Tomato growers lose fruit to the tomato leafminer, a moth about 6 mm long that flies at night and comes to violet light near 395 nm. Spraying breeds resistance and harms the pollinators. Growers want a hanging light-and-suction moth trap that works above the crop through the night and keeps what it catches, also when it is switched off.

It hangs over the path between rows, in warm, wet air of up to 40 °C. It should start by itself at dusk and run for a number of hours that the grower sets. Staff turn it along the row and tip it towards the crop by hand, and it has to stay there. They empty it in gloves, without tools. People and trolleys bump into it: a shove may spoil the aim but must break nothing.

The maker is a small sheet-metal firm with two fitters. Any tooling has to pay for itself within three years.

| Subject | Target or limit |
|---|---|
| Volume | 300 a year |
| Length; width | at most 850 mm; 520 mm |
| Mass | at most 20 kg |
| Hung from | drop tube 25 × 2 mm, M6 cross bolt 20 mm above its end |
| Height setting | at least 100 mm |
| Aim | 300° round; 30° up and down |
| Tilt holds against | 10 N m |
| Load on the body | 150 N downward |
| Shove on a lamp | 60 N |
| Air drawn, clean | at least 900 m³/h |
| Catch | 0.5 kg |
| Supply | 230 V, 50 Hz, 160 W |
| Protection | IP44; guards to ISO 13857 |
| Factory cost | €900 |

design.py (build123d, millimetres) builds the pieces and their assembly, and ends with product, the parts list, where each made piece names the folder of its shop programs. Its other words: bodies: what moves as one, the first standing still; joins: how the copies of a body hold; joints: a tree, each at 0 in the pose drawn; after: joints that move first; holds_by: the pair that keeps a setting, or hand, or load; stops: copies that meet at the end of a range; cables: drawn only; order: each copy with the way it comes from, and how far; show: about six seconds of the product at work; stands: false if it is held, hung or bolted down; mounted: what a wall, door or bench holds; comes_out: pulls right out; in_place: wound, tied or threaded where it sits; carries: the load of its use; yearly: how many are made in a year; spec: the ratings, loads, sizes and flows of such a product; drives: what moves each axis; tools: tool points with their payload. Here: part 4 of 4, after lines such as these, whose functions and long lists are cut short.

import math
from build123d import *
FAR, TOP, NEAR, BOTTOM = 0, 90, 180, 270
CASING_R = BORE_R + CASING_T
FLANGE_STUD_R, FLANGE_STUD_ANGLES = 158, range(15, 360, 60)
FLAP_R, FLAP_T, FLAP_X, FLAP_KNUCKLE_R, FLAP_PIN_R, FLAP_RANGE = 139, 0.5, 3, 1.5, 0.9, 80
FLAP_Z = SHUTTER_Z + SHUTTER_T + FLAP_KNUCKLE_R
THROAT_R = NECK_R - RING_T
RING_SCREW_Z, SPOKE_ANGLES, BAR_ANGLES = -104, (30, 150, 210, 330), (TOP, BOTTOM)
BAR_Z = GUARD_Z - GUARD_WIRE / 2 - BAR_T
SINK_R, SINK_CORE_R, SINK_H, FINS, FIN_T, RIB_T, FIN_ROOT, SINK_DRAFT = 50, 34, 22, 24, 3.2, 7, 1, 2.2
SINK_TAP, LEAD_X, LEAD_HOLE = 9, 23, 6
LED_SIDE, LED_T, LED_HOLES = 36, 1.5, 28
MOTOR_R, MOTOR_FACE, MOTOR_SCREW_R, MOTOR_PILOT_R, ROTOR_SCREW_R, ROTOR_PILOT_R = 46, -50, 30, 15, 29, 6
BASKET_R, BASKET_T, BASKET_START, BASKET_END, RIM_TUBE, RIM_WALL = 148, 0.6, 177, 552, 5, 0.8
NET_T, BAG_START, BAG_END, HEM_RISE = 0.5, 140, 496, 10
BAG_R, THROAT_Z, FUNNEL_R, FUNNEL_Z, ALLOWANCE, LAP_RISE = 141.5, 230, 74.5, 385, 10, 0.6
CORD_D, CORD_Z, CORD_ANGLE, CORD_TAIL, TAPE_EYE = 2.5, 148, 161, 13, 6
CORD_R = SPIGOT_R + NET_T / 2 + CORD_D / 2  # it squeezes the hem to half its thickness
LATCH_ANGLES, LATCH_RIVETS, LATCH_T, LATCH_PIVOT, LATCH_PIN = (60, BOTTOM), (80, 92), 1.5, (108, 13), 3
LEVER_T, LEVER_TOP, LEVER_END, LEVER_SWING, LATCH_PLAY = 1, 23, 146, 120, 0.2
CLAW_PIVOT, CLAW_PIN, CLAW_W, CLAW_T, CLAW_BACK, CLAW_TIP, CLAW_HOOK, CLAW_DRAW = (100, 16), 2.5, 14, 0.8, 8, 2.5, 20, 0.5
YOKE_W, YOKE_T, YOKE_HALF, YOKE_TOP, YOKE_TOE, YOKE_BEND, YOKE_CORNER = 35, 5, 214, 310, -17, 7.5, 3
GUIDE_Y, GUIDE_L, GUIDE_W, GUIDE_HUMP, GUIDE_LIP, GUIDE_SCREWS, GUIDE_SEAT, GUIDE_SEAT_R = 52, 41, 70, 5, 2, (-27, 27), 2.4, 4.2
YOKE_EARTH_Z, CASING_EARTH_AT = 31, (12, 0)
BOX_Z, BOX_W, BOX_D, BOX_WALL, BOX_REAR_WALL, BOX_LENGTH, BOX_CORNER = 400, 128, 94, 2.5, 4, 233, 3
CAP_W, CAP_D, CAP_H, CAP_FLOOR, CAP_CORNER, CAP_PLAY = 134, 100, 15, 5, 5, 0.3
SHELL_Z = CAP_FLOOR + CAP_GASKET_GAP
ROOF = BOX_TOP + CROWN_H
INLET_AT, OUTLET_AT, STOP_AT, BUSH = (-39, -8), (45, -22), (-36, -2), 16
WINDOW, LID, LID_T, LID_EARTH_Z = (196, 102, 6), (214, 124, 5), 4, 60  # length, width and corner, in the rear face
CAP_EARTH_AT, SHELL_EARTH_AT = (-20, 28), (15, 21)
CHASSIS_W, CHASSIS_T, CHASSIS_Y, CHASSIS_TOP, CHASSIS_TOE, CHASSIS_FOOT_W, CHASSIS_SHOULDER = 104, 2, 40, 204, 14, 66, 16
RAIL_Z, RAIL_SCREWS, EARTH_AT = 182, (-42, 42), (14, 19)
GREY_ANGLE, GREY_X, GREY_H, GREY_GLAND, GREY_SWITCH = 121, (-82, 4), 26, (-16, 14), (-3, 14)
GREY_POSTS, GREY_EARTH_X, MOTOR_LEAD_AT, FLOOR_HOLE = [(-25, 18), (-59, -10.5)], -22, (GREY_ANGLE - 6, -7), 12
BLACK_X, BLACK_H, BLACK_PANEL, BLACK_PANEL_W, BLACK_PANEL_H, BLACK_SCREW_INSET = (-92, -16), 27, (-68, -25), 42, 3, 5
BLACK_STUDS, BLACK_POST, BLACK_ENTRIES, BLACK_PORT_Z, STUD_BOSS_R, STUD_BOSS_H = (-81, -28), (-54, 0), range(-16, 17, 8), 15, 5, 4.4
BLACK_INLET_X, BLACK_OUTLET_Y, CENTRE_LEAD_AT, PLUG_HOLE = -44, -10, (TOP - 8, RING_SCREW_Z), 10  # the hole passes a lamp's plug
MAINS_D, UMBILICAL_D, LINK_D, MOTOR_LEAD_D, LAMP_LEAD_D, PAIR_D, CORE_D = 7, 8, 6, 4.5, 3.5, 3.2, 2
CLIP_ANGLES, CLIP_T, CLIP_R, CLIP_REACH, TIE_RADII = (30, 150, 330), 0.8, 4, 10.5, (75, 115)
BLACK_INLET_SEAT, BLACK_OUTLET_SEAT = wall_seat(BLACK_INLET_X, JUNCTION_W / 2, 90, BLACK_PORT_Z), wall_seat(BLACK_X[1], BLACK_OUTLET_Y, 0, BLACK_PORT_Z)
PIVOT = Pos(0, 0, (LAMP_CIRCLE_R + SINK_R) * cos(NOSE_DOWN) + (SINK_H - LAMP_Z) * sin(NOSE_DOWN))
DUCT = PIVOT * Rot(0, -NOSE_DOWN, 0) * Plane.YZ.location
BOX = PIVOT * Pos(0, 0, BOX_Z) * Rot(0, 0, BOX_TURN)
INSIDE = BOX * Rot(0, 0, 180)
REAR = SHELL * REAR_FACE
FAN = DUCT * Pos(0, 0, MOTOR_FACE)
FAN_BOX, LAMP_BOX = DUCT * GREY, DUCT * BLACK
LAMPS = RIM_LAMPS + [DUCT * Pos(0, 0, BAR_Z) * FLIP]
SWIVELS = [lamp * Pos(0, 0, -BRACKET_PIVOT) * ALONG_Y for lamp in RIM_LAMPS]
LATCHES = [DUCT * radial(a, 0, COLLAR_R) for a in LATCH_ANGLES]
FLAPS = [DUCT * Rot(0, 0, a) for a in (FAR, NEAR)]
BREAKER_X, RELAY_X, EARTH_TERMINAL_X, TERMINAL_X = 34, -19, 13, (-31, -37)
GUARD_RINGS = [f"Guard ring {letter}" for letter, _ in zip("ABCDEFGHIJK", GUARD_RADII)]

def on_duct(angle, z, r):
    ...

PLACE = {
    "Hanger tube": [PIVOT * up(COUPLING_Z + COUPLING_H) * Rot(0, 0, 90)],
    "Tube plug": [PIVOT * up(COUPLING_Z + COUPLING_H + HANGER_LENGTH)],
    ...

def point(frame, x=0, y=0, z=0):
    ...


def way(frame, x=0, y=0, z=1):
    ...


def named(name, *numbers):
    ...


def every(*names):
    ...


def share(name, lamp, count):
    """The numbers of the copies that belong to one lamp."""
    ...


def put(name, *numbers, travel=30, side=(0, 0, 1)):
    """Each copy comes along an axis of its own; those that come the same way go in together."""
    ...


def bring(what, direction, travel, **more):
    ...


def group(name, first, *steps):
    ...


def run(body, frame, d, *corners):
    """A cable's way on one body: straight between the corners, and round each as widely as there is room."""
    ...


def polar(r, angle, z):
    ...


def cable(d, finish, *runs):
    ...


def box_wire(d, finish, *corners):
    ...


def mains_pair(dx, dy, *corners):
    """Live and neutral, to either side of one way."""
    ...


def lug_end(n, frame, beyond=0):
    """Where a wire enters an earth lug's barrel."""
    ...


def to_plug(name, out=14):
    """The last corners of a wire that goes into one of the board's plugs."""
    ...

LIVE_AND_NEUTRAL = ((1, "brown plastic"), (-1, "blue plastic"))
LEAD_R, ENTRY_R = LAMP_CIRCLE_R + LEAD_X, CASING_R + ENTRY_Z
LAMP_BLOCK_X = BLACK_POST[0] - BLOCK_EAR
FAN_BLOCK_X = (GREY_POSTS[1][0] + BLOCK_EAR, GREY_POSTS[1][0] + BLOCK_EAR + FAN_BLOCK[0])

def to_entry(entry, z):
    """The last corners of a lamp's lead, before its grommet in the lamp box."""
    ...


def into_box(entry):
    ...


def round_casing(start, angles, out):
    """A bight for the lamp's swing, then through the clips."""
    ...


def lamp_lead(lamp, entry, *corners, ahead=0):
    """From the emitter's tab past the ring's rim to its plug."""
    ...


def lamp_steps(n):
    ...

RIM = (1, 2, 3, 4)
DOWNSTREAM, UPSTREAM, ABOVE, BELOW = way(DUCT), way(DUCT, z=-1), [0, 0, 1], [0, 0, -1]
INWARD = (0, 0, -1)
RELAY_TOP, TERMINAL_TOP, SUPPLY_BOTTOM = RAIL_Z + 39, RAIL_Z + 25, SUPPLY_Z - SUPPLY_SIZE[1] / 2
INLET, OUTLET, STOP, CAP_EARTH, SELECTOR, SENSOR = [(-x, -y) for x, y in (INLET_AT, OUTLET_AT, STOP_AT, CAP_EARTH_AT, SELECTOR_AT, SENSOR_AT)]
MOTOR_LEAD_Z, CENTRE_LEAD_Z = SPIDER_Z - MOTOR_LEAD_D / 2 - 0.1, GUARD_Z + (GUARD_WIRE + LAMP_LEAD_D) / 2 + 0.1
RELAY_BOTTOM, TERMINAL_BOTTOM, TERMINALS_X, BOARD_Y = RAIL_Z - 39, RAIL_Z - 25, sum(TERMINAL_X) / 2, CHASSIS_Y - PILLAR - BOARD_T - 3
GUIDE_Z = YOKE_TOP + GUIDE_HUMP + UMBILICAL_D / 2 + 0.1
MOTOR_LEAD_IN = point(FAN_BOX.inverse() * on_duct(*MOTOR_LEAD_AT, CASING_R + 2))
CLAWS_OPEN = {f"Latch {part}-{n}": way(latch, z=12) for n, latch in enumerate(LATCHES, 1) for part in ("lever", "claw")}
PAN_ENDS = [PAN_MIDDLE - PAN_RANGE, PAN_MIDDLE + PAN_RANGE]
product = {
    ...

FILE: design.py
    "joints": [
        # The umbilical hangs free, and lies on its saddle only from the middle of the range onward: it is never led more than 165 degrees round the stem, 50 mm out
        {"name": "pan", "type": "hinge", "on": "hanger", "moves": "yoke", "at": point(PIVOT, z=YOKE_TOP), "axis": ABOVE, "range": PAN_ENDS,
         "holds_by": ["Pan friction washer-2", "Yoke-1"]},
        # Each bush sets its disc springs from 9.75 to 8 high, for 2.3 kN: four fibre faces hold 16 N m, and 14 after 0.2 mm of wear, against 4 N m of weight and catch
        {"name": "tilt", "type": "hinge", "on": "yoke", "moves": "duct", "at": point(PIVOT), "axis": [0, 1, 0], "range": [-49, 42],
         "holds_by": ["Tilt friction washer-4", "Yoke-1"]},
        {"name": "fan", "type": "hinge", "on": "duct", "moves": "rotor", "at": point(FAN), "axis": UPSTREAM},
        *[{"name": f"flap {n}", "type": "hinge", "on": "duct", "moves": f"flap {n}", "at": point(flap, FLAP_X, 0, FLAP_Z), "axis": way(flap, 0, -1, 0),
           "range": [0, FLAP_RANGE], "holds_by": "load"} for n, flap in enumerate(FLAPS, 1)],
        *[{"name": f"aim {n}", "type": "hinge", "on": "duct", "moves": f"lamp {n}", "at": point(SWIVELS[n - 1]), "axis": way(SWIVELS[n - 1]), "range": [-38, 65],
           "holds_by": [f"Swivel friction washer-{n}", f"Lamp bracket-{n}"]} for n in RIM],
        *[{"name": f"latch {n}", "type": "hinge", "on": "duct", "moves": f"lever {n}", "at": point(latch, LATCH_PIVOT[0], 0, LATCH_PIVOT[1]), "axis": way(latch, 0, -1, 0),
           "range": [0, LEVER_SWING], "holds_by": [f"Latch base-{n}", f"Latch lever-{n}"]} for n, latch in enumerate(LATCHES, 1)],
        *[{"name": f"claw {n}", "type": "hinge", "on": f"lever {n}", "moves": f"claw {n}", "at": point(latch, CLAW_PIVOT[0], 0, CLAW_PIVOT[1]), "axis": way(latch, 0, 1, 0),
           "range": [0, 80], "after": {f"latch {n}": LEVER_SWING}, "holds_by": [f"Latch claw-{n}", "Basket rim-1"]} for n, latch in enumerate(LATCHES, 1)],
        {"name": "basket", "type": "slide", "on": "duct", "moves": "basket", "at": point(DUCT, z=BASKET_START), "axis": DOWNSTREAM, "range": [0, BAG_END - BASKET_START + 10],
         "comes_out": True, "after": {"latch 1": LEVER_SWING, "latch 2": LEVER_SWING}, "holds_by": ["Latch claw-1", "Basket rim-1"]},
    ],
    "stops": [{"joint": "pan", "at": end, "between": ["Stop screw-1", "Pan stop-1"]} for end in PAN_ENDS]
             + [{"joint": f"flap {n}", "at": 0, "between": [f"Shutter flap-{n}", "Shutter frame-1"]} for n in (1, 2)],
    "drives": [{"joint": "fan", "by": ["Motor stator-1", "Motor rotor-1"], "rated": 0.3, "peak": 0.5, "speed": 8400, "brake": False}],
    "tools": [{"on": "Basket shell-1", "at": point(DUCT, z=(THROAT_Z + BAG_END) / 2), "payload_kg": 0.5}],
    # Mains rail: 230 V 50 Hz, 0.75 A, from the cord through the two-pole 6 A breaker and the two-pole stop switch, which cuts fan and lamps.
    #   Fan motor, 0.45 A and 1 A at start: fan relay (16 A), two terminals, two cores of the umbilical, uncut to the fan box, fan switch, capacitor, motor lead.
    # Lamp rail: 24 V 3.2 A from the power supply, whose minus is earthed (PELV), to the control board, fused at 4 A.
    #   Five emitters, 22 V 0.45 A each: one short-proof constant-current channel each, six cores of the umbilical, lamp box, a plug and a lead for each lamp.
    #   Relay coil, 24 V 0.1 A: the board's transistor and diode.
    # Logic rail: 5 V 10 mA from the board's regulator. Dusk sensor and selector: an analogue input and a lead each.
    # Earth: cord, earth terminal, chassis stud; from there power supply, bottom cap, shell and lid;
    #   from the earth terminal by a wire to the spine's stud, whose first nut also bears on the top cap's bare seat;
    #   from the stud by the umbilical's earth core to the casing's stud in the fan box and the motor; from the casing by a strap to the yoke.
    "cables": [
        cable(MAINS_D, "black rubber", run("hanger", INSIDE, MAINS_D, (260, -50, 325), (110, -10, 312), (*INLET, 308), (*INLET, ROOF + 25)),
              run("hanger", INSIDE, MAINS_D, (*INLET, ROOF), (*INLET, RAIL_Z + 41))),  # mains cord, 3 x 1 mm2
        box_wire(CORE_D, "green plastic", (INLET[0] - 2, INLET[1], ROOF - 8), (INLET[0] - 2, INLET[1], 232), (EARTH_TERMINAL_X, 12, 232),
                 (EARTH_TERMINAL_X, 12, TERMINAL_TOP)),  # cord's earth core, from the end of its sheath
        box_wire(CORE_D, "green plastic", lug_end(3, INSIDE), lug_end(3, INSIDE, 12), (EARTH_TERMINAL_X, -22, 225), (EARTH_TERMINAL_X, 1, 222),
                 (EARTH_TERMINAL_X, 1, TERMINAL_TOP)),  # spine's stud to earth terminal
        box_wire(CORE_D, "green plastic", (EARTH_TERMINAL_X, 2, TERMINAL_BOTTOM), (EARTH_TERMINAL_X, 2, 140), (EARTH_AT[0], 2, 90), (EARTH_AT[0], 2, EARTH_AT[1] + 5),
                 (EARTH_AT[0], CHASSIS_Y - 4.5, EARTH_AT[1] + 3)),  # earth terminal to chassis stud
        box_wire(CORE_D, "green plastic", (EARTH_AT[0] - 4, CHASSIS_Y - 4.5, EARTH_AT[1] + 1), (0, 30, EARTH_AT[1] + 1), (0, 30, SUPPLY_BOTTOM)),  # stud to supply's earth
        box_wire(CORE_D, "green plastic", (EARTH_AT[0] - 4, CHASSIS_Y - 4.5, EARTH_AT[1] - 1), (-30, 30, EARTH_AT[1] - 1), (-30, 30, SUPPLY_BOTTOM)),  # stud to 24 V minus
        box_wire(CORE_D, "green plastic", (EARTH_AT[0], CHASSIS_Y - 4.5, EARTH_AT[1] - 3), (0, 28, 13), (-30, 27, 14), (OUTLET[0] + 2, OUTLET[1] + 2, 20),
                 (OUTLET[0] + 2, OUTLET[1] + 2, 8)),  # stud to the umbilical's earth core
        box_wire(CORE_D, "green plastic", (EARTH_AT[0] + 4, CHASSIS_Y - 4.5, EARTH_AT[1]), (CAP_EARTH[0], 18, 13), (CAP_EARTH[0], -10, 12),
                 (CAP_EARTH[0], CAP_EARTH[1] + 3, CAP_FLOOR + 4.5)),  # stud to bottom cap
        box_wire(CORE_D, "green plastic", (CAP_EARTH[0] - 3, CAP_EARTH[1], CAP_FLOOR + 4.5), (-14, CAP_EARTH[1], 7), (-26, -4, 7), (-57, -4, 12),
                 (BOX_WALL + 4.5 - BOX_W / 2, 2 - SHELL_EARTH_AT[0], SHELL_Z + SHELL_EARTH_AT[1] - 2.5)),  # bottom cap to shell
        box_wire(CORE_D, "green plastic", (CAP_EARTH[0], CAP_EARTH[1] - 3, CAP_FLOOR + 4.5), (4, -40, 18), (4, -40, 46), (40, -40, 70), (34, -40, 125), (0, -40, 118),
                 (0, -40, 80), (0, 4.5 - BOX_D / 2, LID_EARTH_Z + 3)),  # bottom cap to lid, with slack to lift it off
        *mains_pair(0, 2, (BREAKER_X + 8, STOP[1], RAIL_Z - 41), (BREAKER_X + 8, STOP[1], 110), (*STOP, 60), (*STOP, 20)),  # breaker to stop switch
        *mains_pair(1.5, 0, (STOP[0], STOP[1] + 8, 15), (STOP[0] - 8, 22, 15), (STOP[0] - 8, 22, SUPPLY_BOTTOM)),  # stop switch to supply
        *mains_pair(1.5, 0, (RELAY_X, 22, SUPPLY_BOTTOM), (RELAY_X, 22, 22), (RELAY_X, -3, 22), (RELAY_X, -3, RELAY_BOTTOM)),  # supply's inlet to relay
        *mains_pair(3, 1.5, (RELAY_X, 8, RELAY_TOP), (RELAY_X, 8, 235), (TERMINALS_X, 8, 235), (TERMINALS_X, 8, TERMINAL_TOP)),  # relay to terminals
        *[box_wire(CORE_D, finish, (x, -2, TERMINAL_BOTTOM), (x, -2, 21), (OUTLET[0] + 1 + side, OUTLET[1] - 1, 21), (OUTLET[0] + 1 + side, OUTLET[1] - 1, 8))
          for x, (side, finish) in zip(TERMINAL_X, LIVE_AND_NEUTRAL)],  # terminals to the umbilical
        box_wire(PAIR_D, "red plastic", (-25, 14, SUPPLY_BOTTOM), (-25, 14, 12), (-25, BOARD_Y - 14, 12), *to_plug("supply")),  # 24 V to the board
        box_wire(PAIR_D, "red plastic", (RELAY_X, -13, RELAY_BOTTOM + 11), (RELAY_X, BOARD_Y - 14, RELAY_BOTTOM + 11), *to_plug("coil")),  # relay coil
        box_wire(CORE_D, "grey plastic", (*SENSOR, ROOF - 12), (*SENSOR, 200), *to_plug("sensor", 12)),  # dusk sensor, two cores
        box_wire(PAIR_D, "grey plastic", (*SELECTOR, 18), (*SELECTOR, 30), (-42, -30, 55), *to_plug("selector", 11)),  # selector, three cores
        box_wire(4, "black plastic", (OUTLET[0] - 1, OUTLET[1], 8), (OUTLET[0] - 1, OUTLET[1], 16), (-56, OUTLET[1] - 4, 26), (-56, OUTLET[1] - 8, 56), (-56, -35, 56),
                 (0, -35, 52), *to_plug("lamps", 16)),  # the umbilical's six lamp cores
        cable(UMBILICAL_D, "black rubber",  # umbilical, hybrid 3 x 0.75 + 6 x 0.34 mm2 500 V: cores of 2 and 1.4 lay up to 6.2 in a PUR sheath of 0.9
              run("hanger", BOX, UMBILICAL_D, (*OUTLET_AT, 8), (*OUTLET_AT, -26)),
              run("yoke", PIVOT, UMBILICAL_D, (46, -2, 335), (48, GUIDE_Y, GUIDE_Z), (5, GUIDE_Y, GUIDE_Z)),
              run("yoke", PIVOT, UMBILICAL_D, (-5, GUIDE_Y, GUIDE_Z), (-24, GUIDE_Y, GUIDE_Z), (-125, 148, 245), (-195, 182, 182), (-172, 175, 155))[:-1],
              run("duct", LAMP_BOX, UMBILICAL_D, (-152, 175, 24), (-133, 168, -6), (BLACK_INLET_X, 100, BLACK_PORT_Z + 1), (BLACK_INLET_X, 60, BLACK_PORT_Z + 0.5)),
              run("duct", LAMP_BOX * BLACK_INLET_SEAT, UMBILICAL_D, (0, 0, 25), (0, 0, -8))),
        cable(4, "black plastic", run("duct", LAMP_BOX, 4, (BLACK_INLET_X - 2, 22, BLACK_PORT_Z), (BLACK_INLET_X - 2, 9, BLACK_PORT_Z),
                                      (LAMP_BLOCK_X, 9, BLACK_PORT_Z))),  # its lamp cores, to the 24 V block
        cable(LINK_D, "black rubber",  # its three mains cores go on uncut to the fan box, in a sleeve
              run("duct", LAMP_BOX, LINK_D, (BLACK_INLET_X + 1, 22, BLACK_PORT_Z), (BLACK_INLET_X + 1, BLACK_OUTLET_Y, BLACK_PORT_Z), (BLACK_X[1] - 8, BLACK_OUTLET_Y, BLACK_PORT_Z)),
              run("duct", LAMP_BOX, LINK_D, (BLACK_X[1] + 22, BLACK_OUTLET_Y, BLACK_PORT_Z + 0.4), (45, -12, 20), (45, -45, 16))[:-1],
              run("duct", FAN_BOX, LINK_D, (46, 6, 16), (46, GREY_GLAND[0], GREY_GLAND[1] + 0.6), (GREY_X[1] + 22, GREY_GLAND[0], GREY_GLAND[1] + 0.4)),
              run("duct", FAN_BOX, LINK_D, (GREY_X[1] - 8, *GREY_GLAND), (FAN_BLOCK_X[1], *GREY_GLAND))),
        cable(MOTOR_LEAD_D, "black rubber",  # tied along the spider's upper arm
              run("duct", DUCT, MOTOR_LEAD_D, polar(MOTOR_R, TOP, 12), polar(60, TOP, MOTOR_LEAD_Z), polar(TIE_RADII[0] - 2, TOP, MOTOR_LEAD_Z)),
              run("duct", DUCT, MOTOR_LEAD_D, polar(TIE_RADII[1] + 2, TOP, MOTOR_LEAD_Z), polar(138, TOP, MOTOR_LEAD_Z), polar(128, *MOTOR_LEAD_AT), polar(CASING_R - 3, *MOTOR_LEAD_AT)),
              run("duct", FAN_BOX, MOTOR_LEAD_D, MOTOR_LEAD_IN, (-7, 17.7, 19), (-32, -4, 18.5), (FAN_BLOCK_X[1], -5, 17.5))),
        *[cable(CORE_D, "black plastic", run("duct", FAN_BOX, CORE_D, (-32, 10, z), (-32, 2, z), (FAN_BLOCK_X[1], 2, z))) for z in (9, 12)],  # capacitor
        *[cable(CORE_D, "brown plastic", run("duct", FAN_BOX, CORE_D, (-69, -8.5, z), (-69, -22, z), (FAN_BLOCK_X[0], -22, z))) for z in (12.5, 15.5)],  # fan switch, in the live core
        cable(CORE_D, "green plastic", run("duct", FAN_BOX, CORE_D, (GREY_X[1] - 8, GREY_GLAND[0] - 2, 13), (-9, -23, 10), lug_end(1, FAN_BOX, 9), lug_end(1, FAN_BOX))),  # umbilical's earth core to the casing's stud
        cable(CORE_D, "green plastic", run("duct", FAN_BOX, CORE_D, MOTOR_LEAD_IN, (-6, 21, 12), lug_end(2, FAN_BOX, 10), lug_end(2, FAN_BOX))),  # motor's earth core to the same
        cable(CORE_D, "green plastic", run("duct", DUCT, CORE_D, polar(CASING_R + 4.5, CASING_EARTH_AT[0], 3.2), polar(CASING_R + 8, CASING_EARTH_AT[0], 40), (176, 26, 44))[:-1],
              run("yoke", PIVOT, CORE_D, (44, 186, 30), (40, 203, YOKE_EARTH_Z), (3.2, YOKE_HALF - YOKE_T - 4.5, YOKE_EARTH_Z))),  # strap from casing to yoke, with slack for the tilt
        lamp_lead(1, 3, *round_casing(FAR, range(20, 71, 10), -1.8)),
        lamp_lead(2, 1, polar(LEAD_R, TOP, -110), (-44, 186, -102), (-44, 172, -124)),
        lamp_lead(3, 0, *round_casing(NEAR, range(160, 109, -10), 0)),
        lamp_lead(4, 2, *round_casing(BOTTOM, range(290, 421, 10), 1.8), ahead=8),
        cable(LAMP_LEAD_D, "black rubber", run("duct", LAMPS[-1], LAMP_LEAD_D, (LEAD_X, 0, SINK_H + LED_T), (LEAD_X, 0, 0)),
              run("duct", DUCT, LAMP_LEAD_D, (LEAD_X, 0, BAR_Z + 3), (LEAD_X, 0, -103), (0, 58, CENTRE_LEAD_Z), (0, TIE_RADII[0] - 2, CENTRE_LEAD_Z)),
              run("duct", DUCT, LAMP_LEAD_D, (0, TIE_RADII[1] + 2, CENTRE_LEAD_Z), (0, 124, CENTRE_LEAD_Z), polar(134, *CENTRE_LEAD_AT), polar(THROAT_R - 2, *CENTRE_LEAD_AT)),
              run("duct", DUCT, LAMP_LEAD_D, polar(CASING_R + 2, *CENTRE_LEAD_AT), *to_entry(4, RING_SCREW_Z)), into_box(4)),  # centre lamp, tied behind the bar
        cable(CORD_D, "white plastic", run("duct", DUCT, CORD_D, polar(CORD_R + CORD_TAIL, CORD_ANGLE + 1, CORD_Z), (-153, 0, CORD_Z - 3), (-150, -36, CORD_Z - 14),
              (-150, -36, CORD_Z + 12), (-153, 0, CORD_Z + 3), polar(CORD_R + CORD_TAIL, CORD_ANGLE + 1, CORD_Z + 2))),  # the drawstring's loop
    ],
    "order": [
        group("impeller", "Impeller hub-1", *put("Blade", side=INWARD, travel=40), *put("Blade rivet", travel=12)),
        # The motor is bought whole, with its bearings and clip in place
        group("fan", "Motor stator-1",
              bring(["Bearing outer ring-1", "Bearing inner ring-1"], UPSTREAM, 30), bring(["Bearing outer ring-2", "Bearing inner ring-2"], DOWNSTREAM, 30),
              bring(["Motor rotor-1"], UPSTREAM, 80), *put("Circlip"), bring(["@impeller"], UPSTREAM, 80), *put("Impeller screw")),
        *[group(f"lamp {n}", f"Heat sink-{n}", *lamp_steps(n), *put("Lamp bracket", n), *put("Lamp screw", *share("Lamp screw", n, 2))) for n in RIM],
        group("centre lamp", "Heat sink-5", *lamp_steps(5)),
        group("guard", "Lamp bar-1", *[step for ring in GUARD_RINGS for step in put(ring, travel=40)], bring(named("Guard spoke"), DOWNSTREAM, 40), *put("Guard nut"),
              bring(["@centre lamp"], UPSTREAM, 30), *put("Lamp screw", 9, 10), {"put": named("Lamp lead tie"), "in_place": "tied"}),
        group("ring", "Intake ring-1", *put("Bracket nut")),
        group("bag", "Bag throat-1", bring(["Bag hem-1"], UPSTREAM, 20), bring(["Bag wall-1"], DOWNSTREAM, 260),
              bring(["Bag end-1"], DOWNSTREAM, 20), {"put": ["Cord tape-1"], "in_place": "wound"}),
        group("collar", "Collar spigot-1", bring(["Rear guard-1"], UPSTREAM, 170), bring(["Collar flange-1"], UPSTREAM, 20),
              *[bring([f"Latch base-{n}", f"Latch lever-{n}", f"Latch claw-{n}"], way(latch), 30) for n, latch in enumerate(LATCHES, 1)], *put("Latch rivet", travel=12)),
        group("basket", "Basket shell-1", *put("Basket end"), bring(["Basket rim-1"], UPSTREAM, 20), *put("Basket rim", 2)),
        group("duct", "Casing-1", bring(["Motor spider-1"], DOWNSTREAM, 80), *put("Casing flange"), *put("Flange stud", side=INWARD, travel=15),
              *put("Pivot pin"), *put("Pin washer"), *put("Pin nut"),
              *put("Fan box nut"), {"put": named("Lamp box stud"), "path": [way(LAMP_BOX, z=-30), way(DUCT, z=-100)]},
              *[{"put": [f"{stud}-{n}"], "path": [way(PLACE[stud][n - 1], z=-30), way(DUCT, z=-130)]} for stud, n in (("Fan earth stud", 1), ("Earth stud", 4))], *put("Earth nut", 6),
              *put("Motor lead grommet"), bring(["@fan"], UPSTREAM, 160), *put("Motor screw", travel=60), {"put": named("Motor lead tie"), "in_place": "tied"},
              bring(["@ring"], UPSTREAM, 40), bring(["@guard"], UPSTREAM, 60), bring(named("Guard pad"), UPSTREAM, 40), *put("Lead clip"), *put("Ring screw"), *put("Lamp lead grommet"),
              *put("Lamp bracket", 5, 6, 7, 8), *put("Bracket screw"),
              *[bring([f"@lamp {n}"], UPSTREAM, 40) for n in RIM], *put("Swivel friction washer", side=(0, 1, 0)), *put("Swivel screw", travel=18), *put("Swivel spring washer", travel=10),
              *put("Swivel nut", travel=10),
              *put("Earth nut", 2), *put("Earth nut", 8), bring(["Fan box seal-1"], way(FAN_BOX), 30), *put("Fan box"), *put("Ear sleeve"), *put("Ear washer"), *put("Fan box screw"),
              *put("Run capacitor"), *put("Fan terminals"), *put("Fan switch", travel=16), *put("Gland M12", 1, travel=10),
              bring(["Lamp box seal-1"], way(LAMP_BOX), 30), *put("Lamp box"), *put("Lamp box nut"), *put("Lamp terminals"), *put("Post screw"),
              {"put": named("Lamp plug"), "path": [way(LAMP_BOX, -5.5, 0, 0), way(LAMP_BOX, z=30)]}, *put("Entry grommet", side=(0, 1, 0), travel=15),
              *put("Gland M12", 2, travel=10), *put("Gland M16", 3), *put("Earth lug", 1), *put("Earth lug", 2), *put("Earth nut", 9),
              *put("Fan lid gasket"), *put("Fan box lid"), *put("Lamp lid gasket"), *put("Lamp box lid"), *put("Lid screw"),
              bring(every("Shutter frame", "Shutter seal", "Shutter flap"), DOWNSTREAM, 40), bring(["@collar"], DOWNSTREAM, 30),
              *[{"put": [nut], "path": [way(DUCT, z=12), way(on_duct(a, 0, 0), z=40)]} for nut, a in zip(named("Flange nut"), FLANGE_STUD_ANGLES)]),
        group("chassis", "Chassis-1", *put("Chassis nut"), *put("Earth stud", 1, side=INWARD), *put("Earth nut", 1), *put("Rail"), *put("Rail screw"), *put("Rail nut"),
              *put("Earth terminal", side=(1, 0, 0), travel=60), *put("Breaker", side=(1, 0, 0), travel=60), *put("Fan relay", side=(-1, 0, 0), travel=60),
              *[step for n in (1, 2) for step in put("Terminal", n, side=(-1, 0, 0))],
              *put("Power supply"), *put("Supply screw"), *put("Pillar"), *put("Pillar screw"), *put("Control board"), *put("Board screw")),
        group("shell", "Box shell-1", *put("Earth stud", 2, side=INWARD), *put("Earth nut", 3)),
        group("lid", "Box lid-1", *put("Earth stud", 3, side=INWARD), *put("Earth nut", 4), *put("Lid seal", side=INWARD)),
        group("top cap", "Top cap-1", *put("Breather"), *put("Vent hood"), *put("Hood washer"), *put("Hood screw"), *put("Gland M16", 1), *put("Dusk sensor"), *put("Roof seal")),
        group("spine", "Spine rod-1", *put("Spine collar", travel=90), *put("Coupling"), *put("Hanger tube"), *put("Tube plug"),
              {"put": ["Spine earth stud-1"], "path": [way(BOX, z=25), way(BOX, -40, 0, 0)]},
              bring(["@top cap"], BELOW, 400), *put("Earth nut", 10), *put("Earth lug", 3), *put("Earth nut", 11)),
        group("yoke", "Yoke-1", *put("Stop screw"), *put("Cable guide"), *put("Guide screw"), *put("Earth screw", 2), *put("Earth nut", 7)),
        {"put": ["Bottom cap-1"]}, *put("Gland M16", 2), *put("Stop switch"), *put("Selector"), *put("Earth screw", 1), *put("Earth nut", 5), *put("Cap gasket", 1),
        bring(["@chassis"], ABOVE, 40), *put("Chassis screw"),
        *put("Box spacer", travel=260), bring(["@shell"], ABOVE, 250), *put("Cap gasket", 2), bring(["@spine"], ABOVE, 400),
        bring(["Box boss-1"], BELOW, 130), *put("Jam nut", travel=100), *put("Tie rod", travel=300), *put("Tie nut"),
        bring(["@lid"], way(REAR), 30), *put("Box lid screw"),
        bring(["Stem-1"], BELOW, 100), *put("Pan wave washer", travel=50), *put("Pan washer", travel=50), *put("Pan friction washer", 1, travel=50),
        bring(["@yoke"], BELOW, 50), *put("Pan friction washer", 2, travel=40), bring(["Pan stop-1"], BELOW, 40), *put("Pan nut"), *put("Keeper pin"),
        bring(["@duct"], BELOW, 260), *put("Tilt friction washer", 1, 2, side=(1, 0, 0)), *put("Tilt bush"), *put("Tilt friction washer", 3, 4), *put("Tilt thrust washer"),
        *[bring([disc], way(PLACE["Tilt bolt"][k % 2]), 30) for k, disc in enumerate(named("Tilt spring washer"))], *put("Tilt washer"), *put("Tilt bolt", travel=40),
        # The latches are swung open for bag and basket
        bring(["@bag"], DOWNSTREAM, 100, aside=CLAWS_OPEN), {"put": ["Drawstring-1"], "in_place": "threaded"}, *put("Cord lock"),
        bring(["@basket"], DOWNSTREAM, 340, aside=CLAWS_OPEN),
    ],
    "show": [
        {"move": {"pan": -110}, "seconds": 1.2},
        {"move": {"pan": 20, "tilt": 30}, "seconds": 1.5},
        {"move": {"tilt": 0, **{f"aim {n}": 25 for n in RIM}}, "seconds": 1},
        {"light": True, "seconds": 0.5},
        {"move": {"fan": 360, "flap 1": 70, "flap 2": 70}, "seconds": 0.5, "steady": True},
        {"move": {"fan": 2160}, "seconds": 2.5, "steady": True},
    ],
    "stands": False,
    "mounted": ["Hanger tube-1"],
    "carries": [{"on": ["Basket shell-1"], "newtons": 5}],
    "spec": {"grams": 15000, "volts": 230, "watts": 160, "ip": 44,
             "flows": [{"of": "air", "bar": 0.001, "in": point(DUCT, 0, 100, RING_SCREW_Z), "out": point(DUCT, z=BAG_END - 2 * ALLOWANCE), "bore": 10,
                        "open": {"flap 1": 70, "flap 2": 70}, "shut": {"flap 1": 0, "flap 2": 0}}],
             "loads": [{"joint": "tilt", "newton_metres": 10}, {"on": "Casing-1", "newtons": 150, "way": BELOW}, {"on": "Bezel-3", "newtons": 60, "way": BELOW},
                       {"on": "Bezel-5", "newtons": 60, "way": DOWNSTREAM}]},
}
